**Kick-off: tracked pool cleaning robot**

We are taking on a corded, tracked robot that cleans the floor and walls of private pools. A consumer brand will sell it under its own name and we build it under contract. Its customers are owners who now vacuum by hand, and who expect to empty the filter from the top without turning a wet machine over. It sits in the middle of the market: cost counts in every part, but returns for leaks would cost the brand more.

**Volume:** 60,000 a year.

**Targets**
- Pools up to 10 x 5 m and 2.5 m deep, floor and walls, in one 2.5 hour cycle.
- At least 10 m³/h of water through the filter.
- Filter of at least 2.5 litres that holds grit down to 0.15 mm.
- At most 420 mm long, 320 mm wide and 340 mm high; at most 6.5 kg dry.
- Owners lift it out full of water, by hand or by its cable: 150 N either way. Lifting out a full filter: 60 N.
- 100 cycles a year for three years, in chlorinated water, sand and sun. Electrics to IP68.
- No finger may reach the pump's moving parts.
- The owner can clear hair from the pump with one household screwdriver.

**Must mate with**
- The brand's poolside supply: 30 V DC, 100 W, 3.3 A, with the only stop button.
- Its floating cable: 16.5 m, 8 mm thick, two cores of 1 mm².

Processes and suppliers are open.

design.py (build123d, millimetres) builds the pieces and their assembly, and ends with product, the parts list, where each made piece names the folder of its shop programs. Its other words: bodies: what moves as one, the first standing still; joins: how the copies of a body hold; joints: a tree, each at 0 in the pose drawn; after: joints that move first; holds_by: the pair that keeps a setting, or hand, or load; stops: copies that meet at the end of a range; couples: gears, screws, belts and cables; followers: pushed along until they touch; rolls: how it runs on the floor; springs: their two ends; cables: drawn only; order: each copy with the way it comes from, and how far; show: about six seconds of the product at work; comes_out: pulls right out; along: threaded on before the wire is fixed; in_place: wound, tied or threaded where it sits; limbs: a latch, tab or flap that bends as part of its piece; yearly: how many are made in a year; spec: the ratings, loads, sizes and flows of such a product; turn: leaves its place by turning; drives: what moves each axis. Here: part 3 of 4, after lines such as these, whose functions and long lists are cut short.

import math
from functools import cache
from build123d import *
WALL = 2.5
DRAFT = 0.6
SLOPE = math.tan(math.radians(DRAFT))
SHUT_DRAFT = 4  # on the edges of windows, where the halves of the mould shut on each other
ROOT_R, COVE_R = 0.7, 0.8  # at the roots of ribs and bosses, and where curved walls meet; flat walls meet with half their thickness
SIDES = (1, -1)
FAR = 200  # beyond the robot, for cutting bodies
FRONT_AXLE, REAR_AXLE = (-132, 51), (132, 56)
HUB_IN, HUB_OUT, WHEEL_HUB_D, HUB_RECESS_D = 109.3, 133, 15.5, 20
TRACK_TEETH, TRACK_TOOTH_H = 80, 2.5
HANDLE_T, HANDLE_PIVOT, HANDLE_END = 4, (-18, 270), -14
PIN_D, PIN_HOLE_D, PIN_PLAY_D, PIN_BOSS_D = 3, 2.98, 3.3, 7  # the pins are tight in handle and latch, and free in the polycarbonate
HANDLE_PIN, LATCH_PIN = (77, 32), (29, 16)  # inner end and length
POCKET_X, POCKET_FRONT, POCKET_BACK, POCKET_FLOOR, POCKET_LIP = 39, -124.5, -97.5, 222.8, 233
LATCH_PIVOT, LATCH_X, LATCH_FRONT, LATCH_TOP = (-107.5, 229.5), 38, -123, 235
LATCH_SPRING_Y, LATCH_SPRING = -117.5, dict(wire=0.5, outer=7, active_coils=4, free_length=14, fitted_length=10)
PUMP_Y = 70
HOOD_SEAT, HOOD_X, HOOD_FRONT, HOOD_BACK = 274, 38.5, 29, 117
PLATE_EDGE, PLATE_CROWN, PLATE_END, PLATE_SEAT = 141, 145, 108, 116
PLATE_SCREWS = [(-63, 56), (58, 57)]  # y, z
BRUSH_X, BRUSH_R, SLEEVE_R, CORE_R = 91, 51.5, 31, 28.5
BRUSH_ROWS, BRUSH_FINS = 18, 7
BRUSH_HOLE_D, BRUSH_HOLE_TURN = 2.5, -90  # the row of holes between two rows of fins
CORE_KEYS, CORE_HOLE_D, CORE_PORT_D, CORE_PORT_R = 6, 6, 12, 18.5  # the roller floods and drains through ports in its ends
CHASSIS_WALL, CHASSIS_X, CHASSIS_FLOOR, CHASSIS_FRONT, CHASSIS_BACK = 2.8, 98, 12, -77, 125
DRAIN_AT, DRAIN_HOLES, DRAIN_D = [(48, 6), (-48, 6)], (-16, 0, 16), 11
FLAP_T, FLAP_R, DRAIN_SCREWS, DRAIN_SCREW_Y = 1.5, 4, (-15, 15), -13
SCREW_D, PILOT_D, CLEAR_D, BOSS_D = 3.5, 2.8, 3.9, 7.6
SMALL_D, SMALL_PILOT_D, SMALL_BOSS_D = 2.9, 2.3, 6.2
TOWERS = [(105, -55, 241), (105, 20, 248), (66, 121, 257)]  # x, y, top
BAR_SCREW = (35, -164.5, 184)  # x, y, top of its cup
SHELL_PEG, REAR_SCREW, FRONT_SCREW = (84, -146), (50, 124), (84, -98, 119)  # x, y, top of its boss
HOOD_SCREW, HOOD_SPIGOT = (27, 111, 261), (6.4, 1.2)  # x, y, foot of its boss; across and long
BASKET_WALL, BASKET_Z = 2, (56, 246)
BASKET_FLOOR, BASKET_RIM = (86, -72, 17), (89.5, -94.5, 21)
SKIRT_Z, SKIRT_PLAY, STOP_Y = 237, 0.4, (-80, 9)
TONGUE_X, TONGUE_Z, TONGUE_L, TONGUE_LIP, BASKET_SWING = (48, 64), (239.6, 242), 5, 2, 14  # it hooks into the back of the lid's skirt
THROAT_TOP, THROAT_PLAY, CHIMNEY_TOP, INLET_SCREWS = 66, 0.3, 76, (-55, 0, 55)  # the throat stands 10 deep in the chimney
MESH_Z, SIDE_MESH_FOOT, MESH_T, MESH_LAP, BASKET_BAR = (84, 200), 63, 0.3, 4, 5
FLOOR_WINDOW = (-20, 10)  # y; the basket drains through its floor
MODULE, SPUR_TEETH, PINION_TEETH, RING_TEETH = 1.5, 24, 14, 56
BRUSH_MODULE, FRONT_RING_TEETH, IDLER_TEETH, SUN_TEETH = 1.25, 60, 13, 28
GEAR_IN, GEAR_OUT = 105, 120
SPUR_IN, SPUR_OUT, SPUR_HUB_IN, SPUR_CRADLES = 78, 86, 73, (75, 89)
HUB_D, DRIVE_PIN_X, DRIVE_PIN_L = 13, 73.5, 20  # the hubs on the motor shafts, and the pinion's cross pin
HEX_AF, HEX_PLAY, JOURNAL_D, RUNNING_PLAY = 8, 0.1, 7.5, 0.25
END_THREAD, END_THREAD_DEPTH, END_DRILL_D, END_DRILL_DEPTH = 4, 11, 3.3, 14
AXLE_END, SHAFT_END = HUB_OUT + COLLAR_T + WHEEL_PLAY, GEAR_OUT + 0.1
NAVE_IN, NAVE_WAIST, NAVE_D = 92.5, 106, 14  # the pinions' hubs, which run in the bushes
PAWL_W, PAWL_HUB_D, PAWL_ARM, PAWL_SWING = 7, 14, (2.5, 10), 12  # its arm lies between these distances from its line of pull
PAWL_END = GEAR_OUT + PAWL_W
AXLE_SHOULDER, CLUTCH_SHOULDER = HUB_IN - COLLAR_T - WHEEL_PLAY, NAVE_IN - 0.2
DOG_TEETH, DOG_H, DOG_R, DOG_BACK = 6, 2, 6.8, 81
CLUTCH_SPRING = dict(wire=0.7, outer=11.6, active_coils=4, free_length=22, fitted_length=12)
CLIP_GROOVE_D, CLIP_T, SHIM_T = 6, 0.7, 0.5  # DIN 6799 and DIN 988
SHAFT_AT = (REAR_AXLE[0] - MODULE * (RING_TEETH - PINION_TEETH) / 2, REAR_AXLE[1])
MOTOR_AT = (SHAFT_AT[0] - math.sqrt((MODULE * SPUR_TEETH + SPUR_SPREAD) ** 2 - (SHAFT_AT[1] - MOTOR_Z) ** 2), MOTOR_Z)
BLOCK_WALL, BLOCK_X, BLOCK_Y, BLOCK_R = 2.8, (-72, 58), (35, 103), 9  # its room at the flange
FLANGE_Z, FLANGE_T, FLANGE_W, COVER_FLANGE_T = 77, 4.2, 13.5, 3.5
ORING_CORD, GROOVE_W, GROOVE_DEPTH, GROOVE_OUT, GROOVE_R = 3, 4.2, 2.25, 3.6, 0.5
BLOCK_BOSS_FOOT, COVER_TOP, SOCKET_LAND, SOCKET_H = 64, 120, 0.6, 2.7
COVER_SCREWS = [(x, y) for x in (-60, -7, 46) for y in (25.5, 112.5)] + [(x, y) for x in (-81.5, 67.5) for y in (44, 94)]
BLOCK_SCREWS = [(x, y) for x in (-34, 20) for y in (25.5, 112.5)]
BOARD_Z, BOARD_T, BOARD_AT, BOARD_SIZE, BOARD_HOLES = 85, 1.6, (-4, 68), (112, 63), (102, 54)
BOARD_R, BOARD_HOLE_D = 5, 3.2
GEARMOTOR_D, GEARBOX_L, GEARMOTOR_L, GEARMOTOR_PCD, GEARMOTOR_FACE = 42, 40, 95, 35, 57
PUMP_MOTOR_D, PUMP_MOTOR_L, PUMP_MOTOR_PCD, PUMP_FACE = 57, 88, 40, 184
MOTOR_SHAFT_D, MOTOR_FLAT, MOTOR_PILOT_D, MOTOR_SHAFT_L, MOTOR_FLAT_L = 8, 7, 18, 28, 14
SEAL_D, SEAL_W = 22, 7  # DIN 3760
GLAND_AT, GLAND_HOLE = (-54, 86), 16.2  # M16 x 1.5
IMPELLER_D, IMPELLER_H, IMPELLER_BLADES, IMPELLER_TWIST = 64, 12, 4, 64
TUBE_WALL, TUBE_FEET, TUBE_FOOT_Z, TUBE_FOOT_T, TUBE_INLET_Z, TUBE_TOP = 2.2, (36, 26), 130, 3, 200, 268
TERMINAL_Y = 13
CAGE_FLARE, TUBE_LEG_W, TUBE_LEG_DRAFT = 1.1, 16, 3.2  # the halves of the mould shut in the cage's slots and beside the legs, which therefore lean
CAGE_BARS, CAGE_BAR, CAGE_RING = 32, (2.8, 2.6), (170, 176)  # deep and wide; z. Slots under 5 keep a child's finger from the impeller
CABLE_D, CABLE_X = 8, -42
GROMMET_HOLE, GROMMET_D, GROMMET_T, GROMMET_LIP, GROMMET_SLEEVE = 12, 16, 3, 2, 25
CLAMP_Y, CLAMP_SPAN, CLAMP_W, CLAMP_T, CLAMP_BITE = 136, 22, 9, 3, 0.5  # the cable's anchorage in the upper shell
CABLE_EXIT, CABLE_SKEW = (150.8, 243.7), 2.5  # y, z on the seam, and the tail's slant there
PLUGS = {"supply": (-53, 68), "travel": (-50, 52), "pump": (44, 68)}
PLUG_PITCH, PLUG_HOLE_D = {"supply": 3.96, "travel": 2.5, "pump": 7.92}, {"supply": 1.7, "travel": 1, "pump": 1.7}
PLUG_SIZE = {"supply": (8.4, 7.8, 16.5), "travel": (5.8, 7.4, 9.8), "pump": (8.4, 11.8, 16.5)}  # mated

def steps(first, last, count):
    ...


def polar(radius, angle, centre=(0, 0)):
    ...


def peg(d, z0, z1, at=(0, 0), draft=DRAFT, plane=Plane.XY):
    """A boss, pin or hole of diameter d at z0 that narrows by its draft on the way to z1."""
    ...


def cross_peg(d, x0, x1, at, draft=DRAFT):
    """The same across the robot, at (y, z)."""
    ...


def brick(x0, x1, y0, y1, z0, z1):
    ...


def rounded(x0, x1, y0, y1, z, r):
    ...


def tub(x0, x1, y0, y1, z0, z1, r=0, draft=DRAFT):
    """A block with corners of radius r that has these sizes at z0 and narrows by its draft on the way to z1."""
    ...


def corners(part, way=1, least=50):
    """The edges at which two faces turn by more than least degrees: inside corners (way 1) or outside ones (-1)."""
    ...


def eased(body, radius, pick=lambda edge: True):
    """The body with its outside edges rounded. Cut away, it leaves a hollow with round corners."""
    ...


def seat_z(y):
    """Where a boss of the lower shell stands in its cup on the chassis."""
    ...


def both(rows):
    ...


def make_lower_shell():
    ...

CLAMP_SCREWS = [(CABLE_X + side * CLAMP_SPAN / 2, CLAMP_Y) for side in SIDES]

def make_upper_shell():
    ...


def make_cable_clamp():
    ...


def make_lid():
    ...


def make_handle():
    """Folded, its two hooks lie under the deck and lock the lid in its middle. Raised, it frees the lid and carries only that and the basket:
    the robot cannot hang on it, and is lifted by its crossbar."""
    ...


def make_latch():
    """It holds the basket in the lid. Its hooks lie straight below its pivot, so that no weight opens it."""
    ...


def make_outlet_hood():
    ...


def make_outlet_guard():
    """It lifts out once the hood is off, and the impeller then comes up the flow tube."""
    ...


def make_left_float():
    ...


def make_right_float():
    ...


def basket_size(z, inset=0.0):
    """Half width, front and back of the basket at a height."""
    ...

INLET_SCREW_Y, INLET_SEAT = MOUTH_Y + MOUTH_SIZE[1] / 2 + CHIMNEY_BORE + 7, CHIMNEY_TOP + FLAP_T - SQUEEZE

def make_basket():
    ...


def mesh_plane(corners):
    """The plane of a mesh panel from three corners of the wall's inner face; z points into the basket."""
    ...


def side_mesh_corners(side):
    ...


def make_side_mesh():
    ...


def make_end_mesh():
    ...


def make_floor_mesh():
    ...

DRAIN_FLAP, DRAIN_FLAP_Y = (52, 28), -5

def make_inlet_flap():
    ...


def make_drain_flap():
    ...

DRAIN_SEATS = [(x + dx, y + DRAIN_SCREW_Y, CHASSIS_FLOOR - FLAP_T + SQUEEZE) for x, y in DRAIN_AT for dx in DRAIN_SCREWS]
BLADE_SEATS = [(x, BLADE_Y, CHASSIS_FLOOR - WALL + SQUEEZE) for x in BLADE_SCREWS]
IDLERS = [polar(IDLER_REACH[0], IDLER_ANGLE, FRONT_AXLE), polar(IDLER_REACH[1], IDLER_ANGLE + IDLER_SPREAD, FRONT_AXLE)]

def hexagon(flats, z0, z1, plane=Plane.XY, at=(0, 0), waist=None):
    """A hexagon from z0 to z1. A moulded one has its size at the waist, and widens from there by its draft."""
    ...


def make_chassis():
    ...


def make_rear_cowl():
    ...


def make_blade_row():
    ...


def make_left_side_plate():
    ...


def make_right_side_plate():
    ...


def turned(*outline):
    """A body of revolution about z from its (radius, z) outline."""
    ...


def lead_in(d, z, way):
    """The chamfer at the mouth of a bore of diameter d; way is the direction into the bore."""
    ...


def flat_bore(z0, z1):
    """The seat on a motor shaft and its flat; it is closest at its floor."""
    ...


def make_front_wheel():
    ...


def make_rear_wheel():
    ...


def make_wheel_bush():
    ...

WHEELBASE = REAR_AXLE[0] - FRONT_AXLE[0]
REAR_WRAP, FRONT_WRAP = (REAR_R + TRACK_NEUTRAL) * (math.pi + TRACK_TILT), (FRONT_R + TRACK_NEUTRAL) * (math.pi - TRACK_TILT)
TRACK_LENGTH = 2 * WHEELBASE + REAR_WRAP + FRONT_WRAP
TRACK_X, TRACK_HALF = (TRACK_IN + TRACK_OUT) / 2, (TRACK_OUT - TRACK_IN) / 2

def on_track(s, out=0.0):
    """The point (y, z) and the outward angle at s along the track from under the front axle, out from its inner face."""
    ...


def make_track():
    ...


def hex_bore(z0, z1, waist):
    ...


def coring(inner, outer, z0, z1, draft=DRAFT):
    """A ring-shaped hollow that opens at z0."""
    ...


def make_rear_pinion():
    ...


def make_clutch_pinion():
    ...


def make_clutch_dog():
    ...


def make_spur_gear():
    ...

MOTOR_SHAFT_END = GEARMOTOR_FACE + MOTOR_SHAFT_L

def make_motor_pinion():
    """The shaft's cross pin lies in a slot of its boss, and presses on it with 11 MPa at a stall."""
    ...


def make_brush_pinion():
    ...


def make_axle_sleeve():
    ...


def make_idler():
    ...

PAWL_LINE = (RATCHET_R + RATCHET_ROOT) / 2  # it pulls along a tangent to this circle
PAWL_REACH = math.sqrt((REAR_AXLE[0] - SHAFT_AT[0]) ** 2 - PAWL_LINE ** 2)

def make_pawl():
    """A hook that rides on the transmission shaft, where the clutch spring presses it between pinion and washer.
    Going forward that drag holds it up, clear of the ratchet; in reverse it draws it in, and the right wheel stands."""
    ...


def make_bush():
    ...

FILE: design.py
HEX_CORNER, END_CHAMFER, HEX_LEAD = HEX_AF / math.sqrt(3), 0.4, (1, 1.7)  # the cone from a journal up to the hexagon: rise and length
CLIP_PLACES = (SPUR_HUB_IN - 0.1 - CLIP_T, CLUTCH_SPRING["fitted_length"] + SHIM_T - DOG_BACK)  # the lower faces of the two E-clips
CLIP_GROOVE_W = CLIP_T + 0.05


def end_holes(top, bottom):
    """The tapped holes in both ends of a shaft, with their drill points."""
    r, core = END_THREAD / 2, END_DRILL_D / 2
    hole = lambda end: turned((0, end), (r, end), (r, end - END_THREAD_DEPTH), (core, end - END_THREAD_DEPTH), (core, end - END_DRILL_DEPTH), (0, end - END_DRILL_DEPTH - 1))
    return [hole(top), hole(bottom).mirror(Plane.XY)]


@cache
def make_axle():
    r, c = JOURNAL_D / 2, END_CHAMFER
    half = [(0, AXLE_END), (r - c, AXLE_END), (r, AXLE_END - c), (r, AXLE_SHOULDER), (r + HEX_LEAD[0], AXLE_SHOULDER - HEX_LEAD[1])]
    with BuildPart() as axle:
        add(hexagon(HEX_AF, -AXLE_END, AXLE_END))
        add(turned(*half, *((r, -z) for r, z in reversed(half))), mode=Mode.INTERSECT)
        add(end_holes(AXLE_END, AXLE_END), mode=Mode.SUBTRACT)
    return axle.part


@cache
def make_transmission_shaft():
    r, c, end = JOURNAL_D / 2, END_CHAMFER, SHAFT_END
    with BuildPart() as shaft:
        add(hexagon(HEX_AF, -PAWL_END, end))
        add(turned((0, end), (r, end), (r + 2, end - 2), (r + HEX_LEAD[0], HEX_LEAD[1] - CLUTCH_SHOULDER), (r, -CLUTCH_SHOULDER), (r, c - PAWL_END), (r - c, -PAWL_END), (0, -PAWL_END)),
            mode=Mode.INTERSECT)
        add([turned((CLIP_GROOVE_D / 2, z), (6, z), (6, z + CLIP_GROOVE_W), (CLIP_GROOVE_D / 2, z + CLIP_GROOVE_W)) for z in CLIP_PLACES], mode=Mode.SUBTRACT)
        add(end_holes(end, PAWL_END), mode=Mode.SUBTRACT)
    return shaft.part


CORE_KEY = (10, 0.9)
BRUSH_SPLITS = steps(-BRUSH_X, BRUSH_X, BRUSH_FINS + 1)


def brush_holes(d, turn, places):
    """Radial holes through the roller's wall, in a row at that angle."""
    wall = Plane(origin=(0, 0, 0), x_dir=(0, 0, 1), z_dir=(*polar(1, turn), 0))
    return [peg(d, CORE_R - 4, SLEEVE_R + 1, (z, 0), 0, wall) for z in places]


CORE_HOLES = [z for z in BRUSH_SPLITS[:-1] if z > 0]


@cache
def make_brush_core():  # half of it
    lean, end = BRUSH_X * SLOPE, BRUSH_X + 0.8
    wide, high = CORE_KEY
    outer = CORE_R + 0.6
    with BuildPart() as core:
        add(peg(2 * outer, 0.2, BRUSH_X))
        with PolarLocations(0, CORE_KEYS):
            add(tub(CORE_R - 1, CORE_R + high + 0.5, -wide / 2 - 0.3, wide / 2 + 0.3, 0.2, BRUSH_X / 2))
        add(peg(2 * (outer - 2.2), -1, BRUSH_X - WALL), mode=Mode.SUBTRACT)
        add([peg(NAVE_D, BRUSH_X - 1, end), peg(NAVE_D, BRUSH_X - 1, BRUSH_X - 26)])
        with PolarLocations(0, CORE_KEYS):
            add(tub(NAVE_D / 2 - 1, outer - lean - 1, -0.8, 0.8, BRUSH_X - 1, BRUSH_X - 22))
        add(hex_bore(BRUSH_X - 26, end, BRUSH_X - WALL / 2), mode=Mode.SUBTRACT)
        add([peg(CORE_PORT_D, BRUSH_X + 1, BRUSH_X - WALL - 1, polar(CORE_PORT_R, (k + 0.5) * 360 / CORE_KEYS), 0) for k in range(CORE_KEYS)], mode=Mode.SUBTRACT)
        add([hole for side in SIDES for hole in brush_holes(CORE_HOLE_D, side * BRUSH_HOLE_TURN, CORE_HOLES)], mode=Mode.SUBTRACT)  # under the skin's holes
    return core.part


@cache
def make_brush_skin():
    pitch = 2 * BRUSH_X / BRUSH_FINS
    splits = (BRUSH_SPLITS, [-BRUSH_X, -1.75 * pitch, 0, 1.75 * pitch, BRUSH_X])
    wide, high = CORE_KEY

    def fin(z0, z1):
        level = lambda r, t, e0, e1: Wire.make_polygon([(r, -t, z0 + e0), (r, t, z0 + e0), (r, t, z1 - e1), (r, -t, z1 - e1)])
        return Solid.make_loft([level(SLEEVE_R - 0.6, 1.25, 1.6, 0.8), level(BRUSH_R, 0.7, 1.2 + 3 * (z0 > -BRUSH_X), 1 + 1.5 * (z1 < BRUSH_X - 1))], ruled=True)

    with BuildPart() as skin:
        Cylinder(SLEEVE_R, 2 * BRUSH_X)
        add([fin(a, b).rotate(Axis.Z, row * 360 / BRUSH_ROWS) for row in range(BRUSH_ROWS) for a, b in zip(splits[row % 2], splits[row % 2][1:])])
        with BuildSketch():
            Circle(CORE_R)
            with PolarLocations(CORE_R - 1, CORE_KEYS):
                Rectangle(2 * (high + 1), wide)
        extrude(amount=BRUSH_X, both=True, mode=Mode.SUBTRACT)
        add(brush_holes(BRUSH_HOLE_D, BRUSH_HOLE_TURN, BRUSH_SPLITS[1:-1]), mode=Mode.SUBTRACT)
    return skin.part


# ---------------------------------------------------------------- motor block and pump

def block_plan(out, z0, z1, draft=DRAFT):
    """The block's outline, out from its room."""
    return tub(BLOCK_X[0] - out, BLOCK_X[1] + out, BLOCK_Y[0] - out, BLOCK_Y[1] + out, z0, z1, BLOCK_R + out, draft)


def trough(grow, top):
    """The gearmotor's bed."""
    (y, z), r = MOTOR_AT, GEARMOTOR_D / 2 + 1 + grow
    lean = (top - z) * 1.5 * SLOPE
    with BuildPart() as bed:
        with BuildSketch(Plane.YZ):
            with BuildLine():
                ThreePointArc((y - r, z), (y, z - r), (y + r, z))
                Polyline((y + r, z), (y + r + lean, top), (y - r - lean, top), (y - r, z))
            make_face()
        extrude(amount=FAR, both=True)
        add(tub(BLOCK_X[0] - grow, BLOCK_X[1] + grow + 0.3, 0, FAR, FLANGE_Z + 2, 0), mode=Mode.INTERSECT)
        fillet(corners(bed.part, -1).filter_by(lambda edge: edge.center().Z < top - 1), BLOCK_WALL / 2 + grow / 2)
    return bed.part


GEARMOTOR_SCREWS = [polar(GEARMOTOR_PCD / 2, 45 + 90 * k, MOTOR_AT) for k in range(4)]
PUMP_SCREWS = [polar(PUMP_MOTOR_PCD / 2, 45 + 90 * k, (0, PUMP_Y)) for k in range(4)]
BOARD_SCREWS = [(BOARD_AT[0] + i * BOARD_HOLES[0] / 2, BOARD_AT[1] + j * BOARD_HOLES[1] / 2) for i in SIDES for j in SIDES]
TUBE_SCREWS = [(i * TUBE_FEET[0], PUMP_Y + j * TUBE_FEET[1]) for i in SIDES for j in SIDES]
COVER_DOWELS = [(BLOCK_X[0] - 9.5, 69), (33, BLOCK_Y[1] + 9.5)]
DRIVE_SEAL_X, PUMP_SEAL_Z = GEARMOTOR_FACE + 4.2, PUMP_FACE + BLOCK_WALL
SEAL_BOSS_D, SCREW_PAD = SEAL_D + 5, 16.5


@cache
def make_motor_housing():
    y, z = MOTOR_AT
    under = FLANGE_Z - FLANGE_T
    with BuildPart() as housing:
        add([trough(BLOCK_WALL, under + 1), block_plan(FLANGE_W, FLANGE_Z, under, 1)])
        fillet(corners(housing.part), BLOCK_WALL / 2)
        add(trough(0, FLANGE_Z + 1), mode=Mode.SUBTRACT)
        groove = block_plan(GROOVE_OUT + GROOVE_W / 2, FLANGE_Z + 1, FLANGE_Z - GROOVE_DEPTH, 0) - block_plan(GROOVE_OUT - GROOVE_W / 2, FLANGE_Z + 2, under, 0)
        add(eased(groove, GROOVE_R), mode=Mode.SUBTRACT)
        add([peg(BOSS_D, under + 1, BLOCK_BOSS_FOOT, at) for at in COVER_SCREWS + BLOCK_SCREWS])
        add([peg(SMALL_BOSS_D, FLANGE_Z - 1, BOARD_Z, at) for at in BOARD_SCREWS] + [peg(3, FLANGE_Z - 1, FLANGE_Z + 3, at, 2) for at in COVER_DOWELS])
        add([peg(PILOT_D + 0.1, FLANGE_Z + 1, BLOCK_BOSS_FOOT - 1, at) for at in COVER_SCREWS] + [peg(PILOT_D + 0.1, BLOCK_BOSS_FOOT - 1, FLANGE_Z + 1, at) for at in BLOCK_SCREWS]
            + [peg(SMALL_PILOT_D + 0.1, BOARD_Z, FLANGE_Z - 1.5, at) for at in BOARD_SCREWS], mode=Mode.SUBTRACT)
        # the gearmotor's seat: two upright pads for its face and a saddle under its can
        ribs = [brick(GEARMOTOR_FACE, BLOCK_X[1] + 1, y + side * (MOTOR_PILOT_D / 2 + 0.4), y + side * SCREW_PAD, 0, z + SCREW_PAD) for side in SIDES]
        saddle = tub(-21, -19, 0, FAR, 15, z - 10) - cross_peg(GEARMOTOR_D + 0.2, -30, 0, MOTOR_AT, 0)
        add([part & trough(1, FLANGE_Z) for part in (*ribs, saddle)])
        add([brick(BLOCK_X[1] + 1, DRIVE_SEAL_X, y - SCREW_PAD, y + SCREW_PAD, z - SCREW_PAD, under + 1), cross_peg(SEAL_BOSS_D, DRIVE_SEAL_X - 1, DRIVE_SEAL_X + SEAL_W + 0.8, MOTOR_AT)])
        fillet(corners(housing.part).filter_by(GeomType.CIRCLE).sort_by(SortBy.LENGTH)[-1], ROOT_R / 2)  # the screws' heads lie close to the seal's boss
        add([cross_peg(MOTOR_PILOT_D + 0.1, GEARMOTOR_FACE - 1, DRIVE_SEAL_X + 1, MOTOR_AT, 0), cross_peg(SEAL_D, DRIVE_SEAL_X, DRIVE_SEAL_X + 10, MOTOR_AT, 0),
             cross_peg(SEAL_D + 0.6, DRIVE_SEAL_X + SEAL_W + 0.9, DRIVE_SEAL_X + SEAL_W - 1, MOTOR_AT, 20),
             *(cross_peg(END_THREAD + 0.3, GEARMOTOR_FACE - 1, DRIVE_SEAL_X + 1, at, 0) for at in GEARMOTOR_SCREWS)], mode=Mode.SUBTRACT)
    return housing.part


def cover_body(grow, foot):
    """The cover's room, grown: a box over the board and a turret round the pump motor."""
    box, turret = block_plan(grow, foot, COVER_TOP - BLOCK_WALL + grow), peg(PUMP_MOTOR_D + 3.2 + 2 * grow, COVER_TOP - 5, PUMP_FACE + grow, (0, PUMP_Y))
    return box.fillet(BLOCK_WALL / 2 + grow, box.edges().group_by(Axis.Z)[-1]) + turret.fillet(BLOCK_WALL / 2 - 0.2 + grow, turret.edges().group_by(Axis.Z)[-1])

@cache
def make_motor_cover():
    top, pump = FLANGE_Z + COVER_FLANGE_T, (0, PUMP_Y)
    with BuildPart() as cover:
        add([cover_body(BLOCK_WALL, FLANGE_Z + 1), block_plan(FLANGE_W, FLANGE_Z, top, 1), peg(SEAL_BOSS_D, PUMP_SEAL_Z - 1, PUMP_SEAL_Z + SEAL_W + 0.8, pump)])
        fillet(corners(cover.part), BLOCK_WALL / 2)
        add([peg(BOSS_D, COVER_TOP - 1, TUBE_FOOT_Z, at) for at in TUBE_SCREWS])
        rib = tub(PUMP_MOTOR_D / 2, 40, -1.4, 1.4, COVER_TOP - 1, PUMP_FACE) & turned(  # four of them centre the flow tube on the impeller
            (0, COVER_TOP - 2), *((tube_radius(z) + TUBE_WALL + CAGE_FLARE - 0.15, z) for z in (COVER_TOP - 2, CAGE_RING[1])), (PUMP_MOTOR_D / 2 + 2, PUMP_FACE - 1), (0, PUMP_FACE - 1))
        add([rib.rotate(Axis.Z, bearing_of(pump, at)).moved(Location((*pump, 0))) for at in TUBE_SCREWS])
        fillet(corners(cover.part), ROOT_R)
        add(cover_body(0, FLANGE_Z - 1), mode=Mode.SUBTRACT)
        add([peg(MOTOR_PILOT_D + 0.1, PUMP_FACE - 1, PUMP_SEAL_Z + 1, pump, 0), peg(SEAL_D, PUMP_SEAL_Z, PUMP_SEAL_Z + 10, pump, 0),
             peg(SEAL_D + 0.6, PUMP_SEAL_Z + SEAL_W + 0.9, PUMP_SEAL_Z + SEAL_W - 1, pump, 20), peg(GLAND_HOLE, COVER_TOP - 5, COVER_TOP + 1, GLAND_AT, 0),
             *(peg(END_THREAD + 0.3, PUMP_FACE - 1, PUMP_SEAL_Z + 1, at, 0) for at in PUMP_SCREWS), *(peg(CLEAR_D, FLANGE_Z - 1, top + 1, at, 1) for at in COVER_SCREWS),
             *(peg(3.3, FLANGE_Z - 1, top + 1, at, 1) for at in COVER_DOWELS), *(peg(PILOT_D + 0.1, TUBE_FOOT_Z, COVER_TOP - 1, at) for at in TUBE_SCREWS)], mode=Mode.SUBTRACT)
    return cover.part


IMPELLER_Z = PUMP_FACE + MOTOR_SHAFT_L  # the motor shaft's end
BLADE_FOOT = IMPELLER_Z - 11.5


def twisted(outline, z0, z1):
    """An outline at the blades' foot, carried along their helix from z0 to z1."""
    rate = IMPELLER_TWIST / IMPELLER_H
    face = Face(Wire.make_polygon([(x, y, z0) for x, y in outline])).rotate(Axis.Z, (z0 - BLADE_FOOT) * rate)
    return Solid.extrude_linear_with_rotation(face, (0, 0, z0), (0, 0, z1 - z0), (z1 - z0) * rate)


def blade_sector(lap=0.0, draft=0.0):
    """The wedge about the axis that one blade spans, and lap degrees more; its sides open upward by their draft."""
    plan, high = [(0, 0), *(polar(3 * IMPELLER_D, angle) for angle in steps(-lap, IMPELLER_TWIST + lap, 3))], IMPELLER_H + 10
    back = high * math.tan(math.radians(draft)) / math.sin(math.radians(IMPELLER_TWIST / 2 + lap))
    return Solid.extrude(Face(Wire.make_polygon([(*corner, BLADE_FOOT - 5) for corner in plan])), (*polar(-back, IMPELLER_TWIST / 2), high))


@cache
def make_impeller():
    r, start, top = IMPELLER_D / 2, IMPELLER_Z - MOTOR_FLAT_L + 0.5, BLADE_FOOT + IMPELLER_H
    blade = twisted([(6, -1), (r - 0.2, -3.4), (r - 0.2, 3.4), (6, 1)], BLADE_FOOT - 1.9, top + 1.9) & blade_sector()
    with BuildPart() as impeller:
        add(peg(HUB_D + 0.6, IMPELLER_Z + WALL, start))
        with PolarLocations(0, IMPELLER_BLADES):
            add(blade)
        add([flat_bore(start - 1, IMPELLER_Z), lead_in(MOTOR_SHAFT_D, start, 1), peg(END_THREAD + 0.4, start, IMPELLER_Z + 4, draft=0)], mode=Mode.SUBTRACT)
    return impeller.part


def tube_radius(z):
    """The flow tube's bore: close round the impeller, and wide enough all the way up to let it out."""
    return IMPELLER_D / 2 + 1.1 + (BLADE_FOOT + IMPELLER_H - z) * 1.25 * SLOPE


def tube_bore(grow, foot, top):
    return turned((0, foot), *((tube_radius(z) + grow, z) for z in (foot, top)), (0, top))


def cage_bore(grow):
    """The inside of the legs, and of the cage, which flares downward."""
    rows = [(TUBE_FOOT_Z - 1, CAGE_FLARE), (CAGE_RING[1], CAGE_FLARE), (TUBE_INLET_Z, 0)]
    return turned((0, TUBE_FOOT_Z - 1), *((tube_radius(z) + TUBE_WALL + flare + grow, z) for z, flare in rows), (0, TUBE_INLET_Z))


def tube_windows(grow=0.0):
    """The gaps between the tube's four legs."""
    half = TUBE_LEG_W / 2 - grow
    legs = [tub(-60, 60, -half, half, CAGE_RING[0] + 1, TUBE_FOOT_Z - 5, 0, TUBE_LEG_DRAFT).rotate(Axis.Z, side * math.degrees(math.atan2(*TUBE_FEET[::-1]))) for side in SIDES]
    return peg(104, TUBE_FOOT_Z - 3, CAGE_RING[0] + grow, draft=SHUT_DRAFT) - legs


@cache
def make_flow_tube():
    feet = [(x, y - PUMP_Y) for x, y in TUBE_SCREWS]
    deep, wide = CAGE_BAR
    bar = tub(tube_radius(TUBE_INLET_Z) + TUBE_WALL / 2, tube_radius(CAGE_RING[1]) + TUBE_WALL + CAGE_FLARE + deep - 0.2, -wide / 2, wide / 2, CAGE_RING[1] - 1, TUBE_INLET_Z + 6)
    with BuildPart() as tube:
        add(tube_bore(TUBE_WALL + CAGE_FLARE + deep, TUBE_FOOT_Z, CAGE_RING[1]))
        with BuildSketch(Plane.XY.offset(TUBE_FOOT_Z)):
            for x, y in feet[:2]:
                SlotCenterToCenter(2 * math.hypot(x, y), 11, rotation=math.degrees(math.atan2(y, x)))
            with Locations(feet):
                Circle(CLEAR_D / 2, mode=Mode.SUBTRACT)
        extrude(amount=TUBE_FOOT_T)
        with PolarLocations(0, CAGE_BARS):  # the inlet's cage
            add(bar)
        add([cage_bore(0.1), tube_windows()], mode=Mode.SUBTRACT)
        add(tube_bore(TUBE_WALL, TUBE_INLET_Z, TUBE_TOP))
        add([tube_bore(0, TUBE_INLET_Z - 1, TUBE_TOP + 1), lead_in(2 * tube_radius(TUBE_TOP), TUBE_TOP, -1)], mode=Mode.SUBTRACT)
    return tube.part


@cache
def make_board():
    with BuildPart() as board:
        with BuildSketch():
            RectangleRounded(*BOARD_SIZE, BOARD_R)
            with GridLocations(*BOARD_HOLES, 2, 2):
                Circle(BOARD_HOLE_D / 2, mode=Mode.SUBTRACT)
            for name, (x, y) in PLUGS.items():
                with Locations((x - BOARD_AT[0], y - BOARD_AT[1])), GridLocations(0, PLUG_PITCH[name], 1, 2):
                    Circle(PLUG_HOLE_D[name] / 2, mode=Mode.SUBTRACT)
        extrude(amount=BOARD_T)
    return board.part


def coil_spring(sizes):
    with BuildPart() as spring:
        with BuildSketch():
            Circle(sizes["outer"] / 2)
            Circle(sizes["outer"] / 2 - sizes["wire"], mode=Mode.SUBTRACT)
        extrude(amount=sizes["fitted_length"])
    return spring.part


def make_latch_spring():
    return coil_spring(LATCH_SPRING)


def make_clutch_spring():
    return coil_spring(CLUTCH_SPRING)


# ---------------------------------------------------------------- bought parts

def pan_screw(d, long, head_d, head_h, tip, tip_d):
    with BuildPart() as screw:
        add(turned((0, -long), (tip_d / 2, -long), (d / 2, tip - long), (d / 2, 0), (head_d / 2, 0), (head_d / 2, head_h * 0.55), (head_d * 0.33, head_h), (0, head_h)))
        add(hexagon(d * 0.7, head_h * 0.4, head_h + 1), mode=Mode.SUBTRACT)
    return screw.part


def make_tapping_screw():
    return pan_screw(SCREW_D, 13, 6.6, 2.9, 2.8, 0.7)


def make_small_screw():
    return pan_screw(SMALL_D, 9.5, 5.5, 2.4, 2.3, 0.6)


def make_collar_screw():
    with BuildPart() as screw:
        add([make_small_screw(), peg(7.5, 0, 0.6, draft=0)])
    return screw.part


def make_shaft_screw():
    return pan_screw(END_THREAD, 10, 8, 3.1, 0.5, 3.1)


def make_sealing_screw():
    return pan_screw(END_THREAD, 10, 7, 3.6, 0.5, 3.1)


WASHER_T = 1


def make_washer():
    with BuildPart() as washer:
        with BuildSketch():
            Circle(6)
            Circle(2.15, mode=Mode.SUBTRACT)
        extrude(amount=WASHER_T)
    return washer.part


def make_shim():
    with BuildPart() as shim:
        with BuildSketch():
            Circle(8)
            Circle(5, mode=Mode.SUBTRACT)
        extrude(amount=SHIM_T)
    return shim.part


def make_e_clip():
    with BuildPart() as clip:
        with BuildSketch():
            Circle(6)
            Circle(CLIP_GROOVE_D / 2, mode=Mode.SUBTRACT)
            Rectangle(7, 5.3, align=(Align.MIN, Align.CENTER), mode=Mode.SUBTRACT)
        extrude(amount=CLIP_T)
    return clip.part


def dowel(long):
    with BuildPart() as pin:
        Cylinder(PIN_D / 2, long, align=(Align.CENTER, Align.CENTER, Align.MIN))
        chamfer(pin.edges().filter_by(GeomType.CIRCLE), 0.3)
    return pin.part


def make_handle_pin():
    return dowel(HANDLE_PIN[1])


def make_drive_pin():
    return dowel(DRIVE_PIN_L)


def make_latch_pin():
    return dowel(LATCH_PIN[1])


MOTOR_THREAD_DEPTH, MOTOR_PILOT_H = 9, 2.5


def motor_case(d, long, pcd):
    """A can motor's case: its face on z = 0, with the pilot, four tapped holes and the shaft's bearing."""
    with BuildPart() as case:
        Cylinder(d / 2, long, align=(Align.CENTER, Align.CENTER, Align.MAX))
        chamfer(case.edges().filter_by(GeomType.CIRCLE), 0.6)
        Cylinder(MOTOR_PILOT_D / 2, MOTOR_PILOT_H, align=(Align.CENTER, Align.CENTER, Align.MIN))
        with PolarLocations(pcd / 2, 4, 45):
            Cylinder(END_THREAD / 2, MOTOR_THREAD_DEPTH, align=(Align.CENTER, Align.CENTER, Align.MAX), mode=Mode.SUBTRACT)
        Cylinder(MOTOR_SHAFT_D / 2 + 0.03, 40, mode=Mode.SUBTRACT)
        add(peg(14, 1 - long, -long - 2, draft=0))  # rear bearing
    return case.part


def make_gearmotor():
    with BuildPart() as motor:
        add(motor_case(GEARMOTOR_D, GEARMOTOR_L, GEARMOTOR_PCD))
        add([coring(GEARMOTOR_D / 2 - 0.5, GEARMOTOR_D / 2 + 1, z, z - 0.8) for z in (-11, -GEARBOX_L)], mode=Mode.SUBTRACT)  # joints of the gearbox
        add([brick(side * TERMINAL_Y - 0.3, side * TERMINAL_Y + 0.3, -2, 2, 1 - GEARMOTOR_L, -GEARMOTOR_L - 4) for side in SIDES])  # terminals
    return motor.part


PUMP_LEAD_Z = 112


def make_pump_motor():
    z, r = PUMP_LEAD_Z - PUMP_FACE, PUMP_MOTOR_D / 2
    with BuildPart() as motor:
        add(motor_case(PUMP_MOTOR_D, PUMP_MOTOR_L, PUMP_MOTOR_PCD))
        add([coring(r - 0.5, r + 1, level, level - 0.8) for level in (-11, z + 5)], mode=Mode.SUBTRACT)  # joints of the end shields
        add(brick(r - 2, r + 2, -7, 3, z - 2.5, z + 2.5))  # the leads' outlet
    return motor.part


def motor_shaft(seat):
    with BuildPart() as shaft:
        add(peg(MOTOR_SHAFT_D, -20, MOTOR_SHAFT_L, draft=0))
        chamfer(shaft.edges().group_by(Axis.Z)[-1], 0.5)
        add([seat, peg(END_THREAD, MOTOR_SHAFT_L - MOTOR_THREAD_DEPTH, MOTOR_SHAFT_L + 1, draft=0)], mode=Mode.SUBTRACT)
    return shaft.part


def make_pump_motor_shaft():
    return motor_shaft(brick(MOTOR_FLAT - MOTOR_SHAFT_D / 2, 10, -10, 10, MOTOR_SHAFT_L - MOTOR_FLAT_L, MOTOR_SHAFT_L + 1))


def make_gearmotor_shaft():
    return motor_shaft(peg(PIN_D - 0.02, -MOTOR_SHAFT_D, MOTOR_SHAFT_D, (0, DRIVE_PIN_X - GEARMOTOR_FACE), 0, Plane.XZ))


def make_shaft_seal():
    r, h = MOTOR_SHAFT_D / 2, (SEAL_D - MOTOR_SHAFT_D) / 2
    outline = [(0.93, 0), (1, 0.1), (1, 0.9), (0.93, 1), (0.76, 1), (0.72, 0.95), (0.72, 0.28), (0.3, 0.28), (0.3, 0.56), (0.42, 0.62), (0.42, 0.74), (0.3, 0.8), (0.3, 0.95),
               (0.23, 0.95), (0, 0.75), (0, 0.7), (0.17, 0.3), (0, 0.1), (0, 0.04), (0.22, 0)]
    with BuildPart() as seal:
        add(turned(*((r + a * h, b * SEAL_W) for a, b in outline)))
    return seal.part


def make_o_ring():
    path = rounded(BLOCK_X[0] - GROOVE_OUT, BLOCK_X[1] + GROOVE_OUT, BLOCK_Y[0] - GROOVE_OUT, BLOCK_Y[1] + GROOVE_OUT, 0, BLOCK_R + GROOVE_OUT)
    with BuildPart() as ring:
        with BuildSketch(Plane(path @ 0, z_dir=path % 0)):
            Circle(ORING_CORD / 2)
        sweep(path=path)
    return ring.part


GLAND_H, GLAND_THREAD = 34, 8


def make_cable_gland():
    with BuildPart() as gland:
        add([peg(16, -GLAND_THREAD, 14, draft=0), peg(19, 0, 1, draft=0), hexagon(19, 1, 5.5), hexagon(19, 6.5, 15), turned((0, 14), (9.1, 14), (9.1, 19), (6.2, 24), (6.2, GLAND_H), (0, GLAND_H))])
        add(brick(-4.5, 4.5, -12, 12, 25, GLAND_H))  # the clamp and the heads of its two screws
        add([cross_peg(5.5, -4, -6.7, (side * 8.5, GLAND_H - 4.5), 0) for side in SIDES])
        Cylinder(CABLE_D / 2, 4 * GLAND_H, mode=Mode.SUBTRACT)
    return gland.part


def make_gland_nut():
    with BuildPart() as nut:
        add(hexagon(22, -5, 0))
        Cylinder(8, 20, mode=Mode.SUBTRACT)
    return nut.part


def make_grommet():
    r, lip, bore = GROMMET_D / 2, GROMMET_LIP, CABLE_D / 2
    half = [(bore, GROMMET_T / 2 + lip), (r - 0.8, GROMMET_T / 2 + lip), (r, GROMMET_T / 2 + lip - 0.8), (r, GROMMET_T / 2), (GROMMET_HOLE / 2, GROMMET_T / 2)]
    with BuildPart() as grommet:
        add(turned(*half, *((r, -z) for r, z in reversed(half))))
        add(turned((bore, -GROMMET_T), (bore + 2.5, -GROMMET_T), (bore + 0.8, -GROMMET_T - GROMMET_SLEEVE), (bore, -GROMMET_T - GROMMET_SLEEVE)))  # the bend sleeve
    return grommet.part


def mated_plug(name, latch):
    """Header and housing, with the latch or rib that keys them."""
    deep, wide, high = PLUG_SIZE[name]
    with BuildPart() as plug:
        Box(deep, wide, high, align=(Align.CENTER, Align.CENTER, Align.MIN))
        add(brick(deep / 2, deep / 2 + latch, -2, 2, 3, high - 3))
    return plug.part


def make_plug():
    return mated_plug("supply", 1.8)


def make_travel_plug():
    return mated_plug("travel", 0.5)


def make_pump_plug():
    return mated_plug("pump", 1.8)


# ---------------------------------------------------------------- where the pieces stand
# Angles about the cross axes run from +y toward +z.

def across(side, at, turn=0.0, x=0.0):
    """The place of a round piece on the cross axis at (y, z), moved out by x on that side."""
    return Location(Plane((side * x, *at), (0, *polar(1, turn)), (side, 0, 0)))


def upright(at, z):
    return Location((at[0], at[1], z))


def inverted(at, z):
    return Location((at[0], at[1], z), (180, 0, 0))


def bearing_of(a, b):
    return math.degrees(math.atan2(b[1] - a[1], b[0] - a[0]))


def meshed(turn, teeth, at, other_teeth, other_at, ring=False):
    """The angle of a gear that meshes with the one at that turn."""
    way = bearing_of(at, other_at)
    return way + (turn - way) * teeth / other_teeth if ring else way + 180 + 180 / other_teeth + (way - turn) * teeth / other_teeth


def rib_turn(s):
    """The angle of a wheel whose rib lies in the track's gap next to s."""
    pitch = TRACK_LENGTH / TRACK_TEETH
    return on_track((s // pitch + 0.5) * pitch)[1]


REAR_TURN, FRONT_TURN = rib_turn(WHEELBASE + REAR_WRAP / 2), rib_turn(TRACK_LENGTH - FRONT_WRAP / 2)
SHAFT_TURN = meshed(REAR_TURN, RING_TEETH, REAR_AXLE, PINION_TEETH, SHAFT_AT, ring=True)
MOTOR_TURN = meshed(SHAFT_TURN, SPUR_TEETH, SHAFT_AT, SPUR_TEETH, MOTOR_AT)
IDLER_TURNS = [meshed(FRONT_TURN, FRONT_RING_TEETH, FRONT_AXLE, IDLER_TEETH, IDLERS[0], ring=True)]
IDLER_TURNS += [meshed(IDLER_TURNS[0], IDLER_TEETH, IDLERS[0], IDLER_TEETH, IDLERS[1])]
SUN_TURNS = [meshed(IDLER_TURNS[1], IDLER_TEETH, IDLERS[1], SUN_TEETH, FRONT_AXLE) + k * 360 / SUN_TEETH for k in range(SUN_TEETH)]
BRUSH_TURN = min(SUN_TURNS, key=lambda turn: abs((turn + 90) % (360 / BRUSH_ROWS) - 180 / BRUSH_ROWS))  # it stands on two rows of fins
PAWL_PULL = math.degrees(math.atan2(PAWL_LINE, PAWL_REACH))
PAWL_TURN = PAWL_PULL + PAWL_SWING  # it is lifted, as in forward travel
RATCHET_TURN = REAR_TURN - PAWL_PULL - 91  # a tooth stands just short of the hook
PUMP_AT, STUD_END, COVER_SEAT = (0, PUMP_Y), GEAR_OUT + 0.3, FLANGE_Z + COVER_FLANGE_T
AXLE_ENDS = [(side, at) for at in (FRONT_AXLE, REAR_AXLE) for side in SIDES]
WHEEL_BUSHES = [across(way * side, at, x=way * x) for side, at in AXLE_ENDS for way, x in ((1, HUB_OUT), (-1, HUB_IN))]
SHAFT_ENDS = [(1, SHAFT_END), (-1, PAWL_END)]
SHELL_SCREWS = [*(upright(at, at[2] + WALL) for at in both([FRONT_SCREW])), *(inverted(at, seat_z(at[1]) - WALL) for at in both([REAR_SCREW]))]


def side_mesh_place(side):
    """Against the inner face of the basket's side."""
    plane = mesh_plane(side_mesh_corners(side)[:3])
    return Location(plane) if side < 0 else Location(plane) * Location((0, 0, -MESH_T))


def end_mesh_place(end):
    """Against the inner face of the basket's front (1) or back (2)."""
    low, high = (Vector(0, basket_size(z, BASKET_WALL)[end], z) for z in MESH_Z)
    normal = (high - low).cross(Vector(1 if end == 1 else -1, 0, 0))
    return Location(Plane((low + high) / 2, (1, 0, 0), normal))


if __name__ == "__main__":
    tapping_screw, small_screw, shaft_screw, sealing_screw = make_tapping_screw(), make_small_screw(), make_shaft_screw(), make_sealing_screw()
    collar_screw, washer, seal, axle = make_collar_screw(), make_washer(), make_shaft_seal(), make_axle()
    assembly = Compound(children=[
        Location() * make_chassis(),  # Chassis-1
        Location() * make_lower_shell(),  # Lower shell-1
        Location() * make_upper_shell(),  # Upper shell-1
        Location() * make_outlet_hood(),  # Outlet hood-1
        upright(PUMP_AT, 0) * make_outlet_guard(),  # Outlet guard-1
        Location() * make_left_float(),  # Left float-1
        Location() * make_right_float(),  # Right float-1
        Location() * make_left_side_plate(),  # Left side plate-1
        Location() * make_right_side_plate(),  # Right side plate-1
        Location() * make_rear_cowl(),  # Rear cowl-1
        Location() * make_blade_row(),  # Blade row-1
        *[upright((x, y + DRAIN_FLAP_Y), CHASSIS_FLOOR - FLAP_T) * make_drain_flap() for x, y in DRAIN_AT],  # Drain flap
        *[inverted(at, at[2]) * collar_screw for at in DRAIN_SEATS],  # Drain screw
        *[inverted(at, at[2] - WALL) * tapping_screw for at in both([*TOWERS, BAR_SCREW])],  # Tower screw
        *[place * tapping_screw for place in SHELL_SCREWS],  # Shell screw
        *[upright(at, HOOD_SEAT + WALL) * tapping_screw for at in both([HOOD_SCREW])],  # Hood screw
        *[inverted(at, at[2]) * collar_screw for at in BLADE_SEATS],  # Blade screw
        *[across(side, at, x=PLATE_SEAT + WALL) * tapping_screw for side in SIDES for at in PLATE_SCREWS],  # Plate screw
        # lid and basket
        Location() * make_lid(),  # Lid-1
        Location() * make_handle(),  # Handle-1
        Location() * make_latch(),  # Latch-1
        upright((0, LATCH_SPRING_Y), POCKET_FLOOR) * make_latch_spring(),  # Latch spring-1
        *[across(side, HANDLE_PIVOT, x=HANDLE_PIN[0]) * make_handle_pin() for side in SIDES],  # Handle pin
        *[across(side, LATCH_PIVOT, x=LATCH_PIN[0]) * make_latch_pin() for side in SIDES],  # Latch pin
        Location() * make_basket(),  # Basket-1
        *[side_mesh_place(side) * make_side_mesh() for side in SIDES],  # Side mesh
        *[end_mesh_place(end) * make_end_mesh() for end in (1, 2)],  # End mesh
        upright((0, sum(FLOOR_WINDOW) / 2), BASKET_Z[0] + BASKET_WALL) * make_floor_mesh(),  # Floor mesh-1
        Location() * make_inlet_flap(),  # Inlet flap-1
        *[upright((x, INLET_SCREW_Y), INLET_SEAT) * collar_screw for x in INLET_SCREWS],  # Inlet screw
        # motor block
        Location() * make_motor_housing(),  # Motor housing-1
        Location() * make_motor_cover(),  # Motor cover-1
        upright((0, 0), FLANGE_Z - GROOVE_DEPTH + ORING_CORD / 2) * make_o_ring(),  # O-ring-1
        *[upright(at, COVER_SEAT) * tapping_screw for at in COVER_SCREWS],  # Cover screw
        *[inverted(at, BLOCK_BOSS_FOOT - WALL) * tapping_screw for at in BLOCK_SCREWS],  # Block screw
        across(1, MOTOR_AT, x=GEARMOTOR_FACE) * make_gearmotor(),  # Gearmotor-1
        across(1, MOTOR_AT, MOTOR_TURN, GEARMOTOR_FACE) * make_gearmotor_shaft(),  # Gearmotor shaft-1
        upright(PUMP_AT, PUMP_FACE) * make_pump_motor(),  # Pump motor-1
        upright(PUMP_AT, PUMP_FACE) * make_pump_motor_shaft(),  # Pump motor shaft-1
        *[across(1, at, x=DRIVE_SEAL_X) * sealing_screw for at in GEARMOTOR_SCREWS],  # Gearmotor screw
        *[upright(at, PUMP_SEAL_Z) * sealing_screw for at in PUMP_SCREWS],  # Pump screw
        across(1, MOTOR_AT, x=DRIVE_SEAL_X) * seal,  # Shaft seal-1
        upright(PUMP_AT, PUMP_SEAL_Z) * seal,  # Shaft seal-2
        upright(BOARD_AT, BOARD_Z) * make_board(),  # Board-1
        *[upright(at, BOARD_Z + BOARD_T) * small_screw for at in BOARD_SCREWS],  # Board screw
        upright(PLUGS["supply"], BOARD_Z + BOARD_T) * make_plug(),  # Plug-1
        upright(PLUGS["travel"], BOARD_Z + BOARD_T) * make_travel_plug(),  # Travel plug-1
        upright(PLUGS["pump"], BOARD_Z + BOARD_T) * make_pump_plug(),  # Pump plug-1
        upright(GLAND_AT, COVER_TOP) * make_cable_gland(),  # Cable gland-1
        upright(GLAND_AT, COVER_TOP - BLOCK_WALL) * make_gland_nut(),  # Gland nut-1
        Location((CABLE_X, *CABLE_EXIT), (90, CABLE_SKEW, 0)) * make_grommet(),  # Grommet-1
        Location() * make_cable_clamp(),  # Cable clamp-1
        *[inverted(at, CABLE_EXIT[1] - CLAMP_T) * tapping_screw for at in CLAMP_SCREWS],  # Clamp screw
        upright(PUMP_AT, 0) * make_impeller(),  # Impeller-1
        upright(PUMP_AT, IMPELLER_Z + WALL) * shaft_screw,  # Impeller screw-1
        upright(PUMP_AT, 0) * make_flow_tube(),  # Flow tube-1
        *[upright(at, TUBE_FOOT_Z + TUBE_FOOT_T) * tapping_screw for at in TUBE_SCREWS],  # Tube screw
        # transmission
        across(1, MOTOR_AT, MOTOR_TURN) * make_motor_pinion(),  # Motor pinion-1
        across(1, MOTOR_AT, MOTOR_TURN, DRIVE_PIN_X) * Location((0, DRIVE_PIN_L / 2, 0), (90, 0, 0)) * make_drive_pin(),  # Drive pin-1
        across(1, MOTOR_AT, x=MOTOR_SHAFT_END + WALL) * shaft_screw,  # Pinion screw-1
        across(1, SHAFT_AT, SHAFT_TURN) * make_transmission_shaft(),  # Transmission shaft-1
        across(1, SHAFT_AT, SHAFT_TURN) * make_spur_gear(),  # Spur gear-1
        across(1, SHAFT_AT, SHAFT_TURN) * make_rear_pinion(),  # Rear pinion-1
        across(-1, SHAFT_AT, SHAFT_TURN) * make_clutch_pinion(),  # Clutch pinion-1
        across(-1, SHAFT_AT, SHAFT_TURN) * make_clutch_dog(),  # Clutch dog-1
        across(1, SHAFT_AT, x=-DOG_BACK) * make_clutch_spring(),  # Clutch spring-1
        across(1, SHAFT_AT, x=CLIP_PLACES[1] - SHIM_T) * make_shim(),  # Shim-1
        across(-1, SHAFT_AT, PAWL_TURN) * make_pawl(),  # Pawl-1
        *[across(1, SHAFT_AT, -90, x) * make_e_clip() for x in CLIP_PLACES],  # E-clip
        *[across(side, SHAFT_AT, x=x) * washer for side, x in SHAFT_ENDS],  # Shaft washer
        *[across(side, SHAFT_AT, x=x + WASHER_T) * shaft_screw for side, x in SHAFT_ENDS],  # Shaft screw
        *[across(side, at) * make_bush() for at in (FRONT_AXLE, SHAFT_AT) for side in SIDES],  # Bush
        # wheels, tracks and brush
        across(1, FRONT_AXLE, BRUSH_TURN) * axle,  # Axle-1
        across(1, REAR_AXLE) * axle,  # Axle-2
        *[across(side, FRONT_AXLE, FRONT_TURN) * make_front_wheel() for side in SIDES],  # Front wheel
        *[across(side, REAR_AXLE, REAR_TURN) * make_rear_wheel() for side in SIDES],  # Rear wheel
        *[place * make_wheel_bush() for place in WHEEL_BUSHES],  # Wheel bush
        *[across(side, at, x=AXLE_END) * washer for side, at in AXLE_ENDS],  # Wheel washer
        *[across(side, at, x=AXLE_END + WASHER_T) * shaft_screw for side, at in AXLE_ENDS],  # Wheel screw
        *[Location((side * TRACK_X, 0, 0)) * make_track() for side in SIDES],  # Track
        across(1, IDLERS[0], IDLER_TURNS[0]) * make_idler(),  # Idler-1
        # the second idler is turned end for end, so that its draft matches its neighbours'
        across(-1, IDLERS[1], IDLER_TURNS[1], -GEAR_IN - GEAR_OUT) * make_idler(),  # Idler-2
        *[across(1, at, x=STUD_END) * washer for at in IDLERS],  # Idler washer
        *[across(1, at, x=STUD_END + WASHER_T) * tapping_screw for at in IDLERS],  # Idler screw
        across(1, FRONT_AXLE, BRUSH_TURN) * make_brush_pinion(),  # Brush pinion-1
        across(-1, FRONT_AXLE, BRUSH_TURN) * make_axle_sleeve(),  # Axle sleeve-1
        *[across(side, FRONT_AXLE, BRUSH_TURN) * make_brush_core() for side in SIDES],  # Brush core
        across(1, FRONT_AXLE, BRUSH_TURN) * make_brush_skin(),  # Brush skin-1
    ])


# ---------------------------------------------------------------- the product

X, Y, Z = [1, 0, 0], [0, 1, 0], [0, 0, 1]
LEFT, RIGHT, UP, DOWN, AHEAD = X, [-1, 0, 0], Z, [0, 0, -1], [0, -1, 0]
SHELL_COLOUR, STAINLESS = "#6e6563 plastic", {"material": "stainless steel 316", "finish": "stainless steel"}
TRAVEL_UNIT = "planetary gear motor 42 mm, 30 V 25 W, 110 rpm, 1.5 N m"
PUMP_UNIT = "brushed DC motor 57 x 88, 30 V 70 W, 2800 rpm, 0.18 N m"
GLAND_UNIT = "submersible M16 gland with strain-relief clamp, sealing washer and locknut, for 8 mm cable, IP68"
BASKET_PIVOT, MESHES = (BASKET_RIM[2] + SKIRT_PLAY, TONGUE_Z[0]), ["Side mesh-1", "Side mesh-2", "End mesh-1", "End mesh-2", "Floor mesh-1"]
LID_LIFT, FLAP_ROOT_Y, FLAP_SWING = 260, INLET_SCREW_Y - 4, 70


def made(name, material, finish, **more):
    return {name: {"folder": name.lower().replace(" ", "_"), "material": material, "finish": finish, **more}}


def alike(names, entry):
    return {name: dict(entry) for name in names}


def copies(name, last, first=1):
    return [f"{name}-{k}" for k in range(first, last + 1)]


def thread(start, end, male=False, d=END_THREAD, pitch=0.7):
    return {"male": male, "d": d, "pitch": pitch, "from": list(start), "to": list(end)}


def face_threads(pcd):
    return [thread((*polar(pcd / 2, 45 + 90 * k), 0), (*polar(pcd / 2, 45 + 90 * k), -MOTOR_THREAD_DEPTH)) for k in range(4)]


def end_threads(*ends):
    return [thread((0, 0, side * end), (0, 0, side * (end - END_THREAD_DEPTH))) for side, end in zip(SIDES, ends)]


def put(names, way, travel):
    return {"put": [names] if isinstance(names, str) else names, "from": way, "travel": travel}


def hinge(name, at, on="frame", **more):
    """A joint across the robot that moves the body of the same name."""
    return {"name": name, "type": "hinge", "on": on, "moves": name, "at": [0, *at], "axis": X, **more}


def lead(d, colour, *points):
    return {"d": d, "finish": f"{colour} plastic", "through": [["frame", list(at), list(way)] for at, way in points]}


def plug_pin(name, side):
    x, y = PLUGS[name]
    return (x, y + side * PLUG_PITCH[name] / 2, BOARD_Z + BOARD_T + PLUG_SIZE[name][2]), DOWN


def pump_lead(side):
    """It lies in a loop, so that it can be plugged with the cover lifted."""
    y, x, low = PLUGS["pump"][1] + side * PLUG_PITCH["pump"] / 2, BLOCK_X[1] - 4.5 + side, BOARD_Z + 10
    return [((PUMP_MOTOR_D / 2 + 2, y, PUMP_LEAD_Z), X), ((x, y - 20, PUMP_LEAD_Z), AHEAD), ((x, y - 20, low), Y), ((x, y + 20, low), Y),
            ((x, y + 20, PUMP_LEAD_Z), AHEAD), plug_pin("pump", side)]


def supply_lead(side):
    """It lies in a hairpin over the board, so that it too can be plugged with the cover lifted."""
    (x, y), s, low, high = GLAND_AT, side * PLUG_PITCH["supply"] / 2, CORE_SPLIT_Z - 9, CORE_SPLIT_Z + 1
    (px, py, _), _ = plug_pin("supply", side)
    return [((x, y + s, CORE_SPLIT_Z), DOWN), ((x + 9, y + s, low), X), ((x + 20 + s, y - 11, low), AHEAD), ((x + 20 + s, py - 17 - s, high), AHEAD),
            ((x + 10, py - 27 - 2 * s, high), RIGHT), ((px - s / 1.4, py - 17 - s, high), Y), ((px - s / 1.4, py - 10, high), Y), plug_pin("supply", side)]


def service_loop():
    """The cable's slack between clamp and gland, which lets the shells be lifted off: a turn and a half beside the flow tube."""
    (x, y), r = GLAND_AT, 26
    centre = (y - r, CABLE_EXIT[1] - r)
    turns = [((CABLE_X - 3 - 2.4 * k, *polar(r, 90 * (k + 1), centre)), [0, *(round(v) for v in polar(1, 90 * (k + 2)))]) for k in range(7)]
    return [*turns, ((x, y, centre[1] - 2 * r), DOWN)]

SHAFT_THREAD = [thread((0, 0, MOTOR_SHAFT_L), (0, 0, MOTOR_SHAFT_L - MOTOR_THREAD_DEPTH))]
LEAD_COLOURS, LEAD_RISE_X, TERMINAL_X = ((1, "red"), (-1, "black")), BLOCK_X[0] + 6, GEARMOTOR_FACE - GEARMOTOR_L - 4
CORE_SPLIT_Z = COVER_TOP - GLAND_THREAD
WHEELS = copies("Front wheel", 2) + copies("Rear wheel", 2)
BOARD_PLUGS = ["Plug-1", "Travel plug-1", "Pump plug-1"]

product = {
    "name": "Tracked pool cleaning robot",
    "yearly": 60000,
    "pieces": {
        **made("Chassis", "PP-GF30", "#1c1d1f plastic"),
        **made("Rear cowl", "PP", "#1c1d1f plastic"),
        **made("Lower shell", "ASA", SHELL_COLOUR),
        **made("Upper shell", "ASA", SHELL_COLOUR),
        **made("Handle", "ASA", SHELL_COLOUR),
        # The hood is laser-marked "Unplug the supply first", which is not drawn
        **made("Outlet hood", "ASA", "#8d9096 plastic"),
        **made("Left side plate", "ASA", "#9a9ca1 plastic"),
        **made("Right side plate", "ASA", "#9a9ca1 plastic"),
        **made("Lid", "PC", "clear"),
        **made("Latch", "acetal (POM)", "#2b2d33 plastic"),
        **made("Latch spring", "stainless steel 316", "stainless steel"),
        **made("Basket", "PP", "#c9ccd1 plastic"),
        # The meshes are woven cloth of 100 micron, drawn as closed sheet
        **made("Side mesh", "PP", "white plastic", flexible=True),
        **made("End mesh", "PP", "white plastic", flexible=True),
        **made("Floor mesh", "PP", "white plastic", flexible=True),
        **made("Inlet flap", "rubber EPDM", "black rubber"),
        **made("Drain flap", "rubber EPDM", "black rubber"),
        **made("Blade row", "TPE", "#77787d plastic"),
        # The floats are rigid closed-cell polypropylene foam
        **made("Left float", "foam", "white plastic"),
        **made("Right float", "foam", "white plastic"),
        **made("Motor housing", "PP-GF30", "#2e3136 plastic"),
        **made("Motor cover", "PP-GF30", "#2e3136 plastic"),
        **made("Impeller", "PP-GF30", "black plastic"),
        **made("Flow tube", "PP", "#2e3136 plastic"),
        **made("Outlet guard", "PP", "#2e3136 plastic"),
        **made("Cable clamp", "PP-GF30", "#2e3136 plastic"),
        **made("Board", "FR4", "green"),
        **made("Motor pinion", "acetal (POM)", "white plastic"),
        **made("Spur gear", "acetal (POM)", "white plastic"),
        **made("Rear pinion", "acetal (POM)", "white plastic"),
        **made("Clutch pinion", "acetal (POM)", "white plastic"),
        **made("Clutch dog", "acetal (POM)", "white plastic"),
        **made("Pawl", "acetal (POM)", "white plastic"),
        **made("Clutch spring", "stainless steel 316", "stainless steel"),
        **made("Transmission shaft", "stainless steel 316", "stainless steel", threads=end_threads(SHAFT_END, PAWL_END)),
        **made("Axle", "stainless steel 316", "stainless steel", threads=end_threads(AXLE_END, AXLE_END)),
        **made("Bush", "HDPE", "white plastic"),
        **made("Wheel bush", "acetal (POM)", "black plastic"),
        **made("Front wheel", "PP-GF30", "#45423c plastic"),
        **made("Rear wheel", "PP-GF30", "#45423c plastic"),
        **made("Track", "TPU", "#121314 plastic"),
        **made("Idler", "acetal (POM)", "white plastic"),
        **made("Brush pinion", "acetal (POM)", "white plastic"),
        **made("Axle sleeve", "acetal (POM)", "white plastic"),
        **made("Brush core", "PP", "#2e3136 plastic"),
        **made("Brush skin", "TPE", "#6c6c71 plastic"),
        "Gearmotor": {"bought": TRAVEL_UNIT, "material": "steel", "finish": "zinc steel", "grams": 560, "threads": face_threads(GEARMOTOR_PCD)},
        "Gearmotor shaft": {"bought": TRAVEL_UNIT, **STAINLESS, "grams": 20, "threads": SHAFT_THREAD},
        "Pump motor": {"bought": PUMP_UNIT, "material": "steel", "finish": "zinc steel", "grams": 880, "threads": face_threads(PUMP_MOTOR_PCD)},
        "Pump motor shaft": {"bought": PUMP_UNIT, **STAINLESS, "grams": 20, "threads": SHAFT_THREAD},
        "Shaft seal": {"bought": "rotary shaft seal 8 x 22 x 7, type AS, NBR, stainless spring", "material": "rubber NBR", "finish": "black rubber", "grams": 5},
        "O-ring": {"bought": "O-ring 123 x 3, EPDM 70", "material": "rubber EPDM", "finish": "black rubber", "grams": 3.3},
        "Cable gland": {"bought": GLAND_UNIT, "material": "PA6", "finish": "light grey plastic", "grams": 10, "threads": [thread((0, 0, 0), (0, 0, -GLAND_THREAD), True, 16, 1.5)]},
        "Gland nut": {"bought": GLAND_UNIT, "material": "PA6", "finish": "light grey plastic", "grams": 1.3, "threads": [thread((0, 0, 0), (0, 0, -5), False, 16, 1.5)]},
        "Grommet": {"bought": "EPDM grommet with bend sleeve, bore 8, groove 12 x 3", "material": "rubber EPDM", "finish": "black rubber", "grams": 2.4},
        # Each header is soldered to the board and its plug latches into it; both are drawn as one block
        "Plug": {"bought": "JST VH header and keyed plug, 2 ways, 10 A", "material": "PA6", "finish": "white plastic", "grams": 1.5},
        "Travel plug": {"bought": "JST XH header and keyed plug, 2 ways, 3 A", "material": "PA6", "finish": "white plastic", "grams": 0.5},
        "Pump plug": {"bought": "JST VH header B2P3-VH and keyed plug, 3 ways with the middle one empty, 10 A", "material": "PA6", "finish": "white plastic", "grams": 2},
        # Each pin is knurled to 3.2 where it stands in the handle or the latch, and drawn plain
        "Handle pin": {"bought": "knurled pin 3 x 32 for plastics, A4", **STAINLESS, "grams": 1.8},
        "Latch pin": {"bought": "knurled pin 3 x 16 for plastics, A4", **STAINLESS, "grams": 0.9},
        "Drive pin": {"bought": "ISO2338 3x20", **STAINLESS},
        "Shim": {"bought": "shim ring 10 x 16 x 0.5 (DIN 988), A4", **STAINLESS, "grams": 0.5},
        "E-clip": {"bought": "DIN6799 6", **STAINLESS},
        **alike(["Tower screw", "Shell screw", "Plate screw", "Cover screw", "Block screw", "Clamp screw", "Hood screw", "Tube screw", "Idler screw"], {"bought": "TAPPING 3.5x13", **STAINLESS}),
        "Board screw": {"bought": "TAPPING 2.9x9.5", **STAINLESS},
        **alike(["Blade screw", "Drain screw", "Inlet screw"], {"bought": "pan head tapping screw with collar, 2.9 x 9.5 (DIN 968), A4", **STAINLESS, "grams": 0.9,
                                                                "threads": [thread((0, 0, 0), (0, 0, -9.5), True, SMALL_D, -1.1)]}),
        **alike(["Impeller screw", "Pinion screw", "Shaft screw", "Wheel screw"], {"bought": "pan head screw M4x10 (ISO 7045), A4, with thread-locking patch", **STAINLESS, "grams": 1.9,
                                                                                "threads": [thread((0, 0, 0), (0, 0, -10), True)]}),
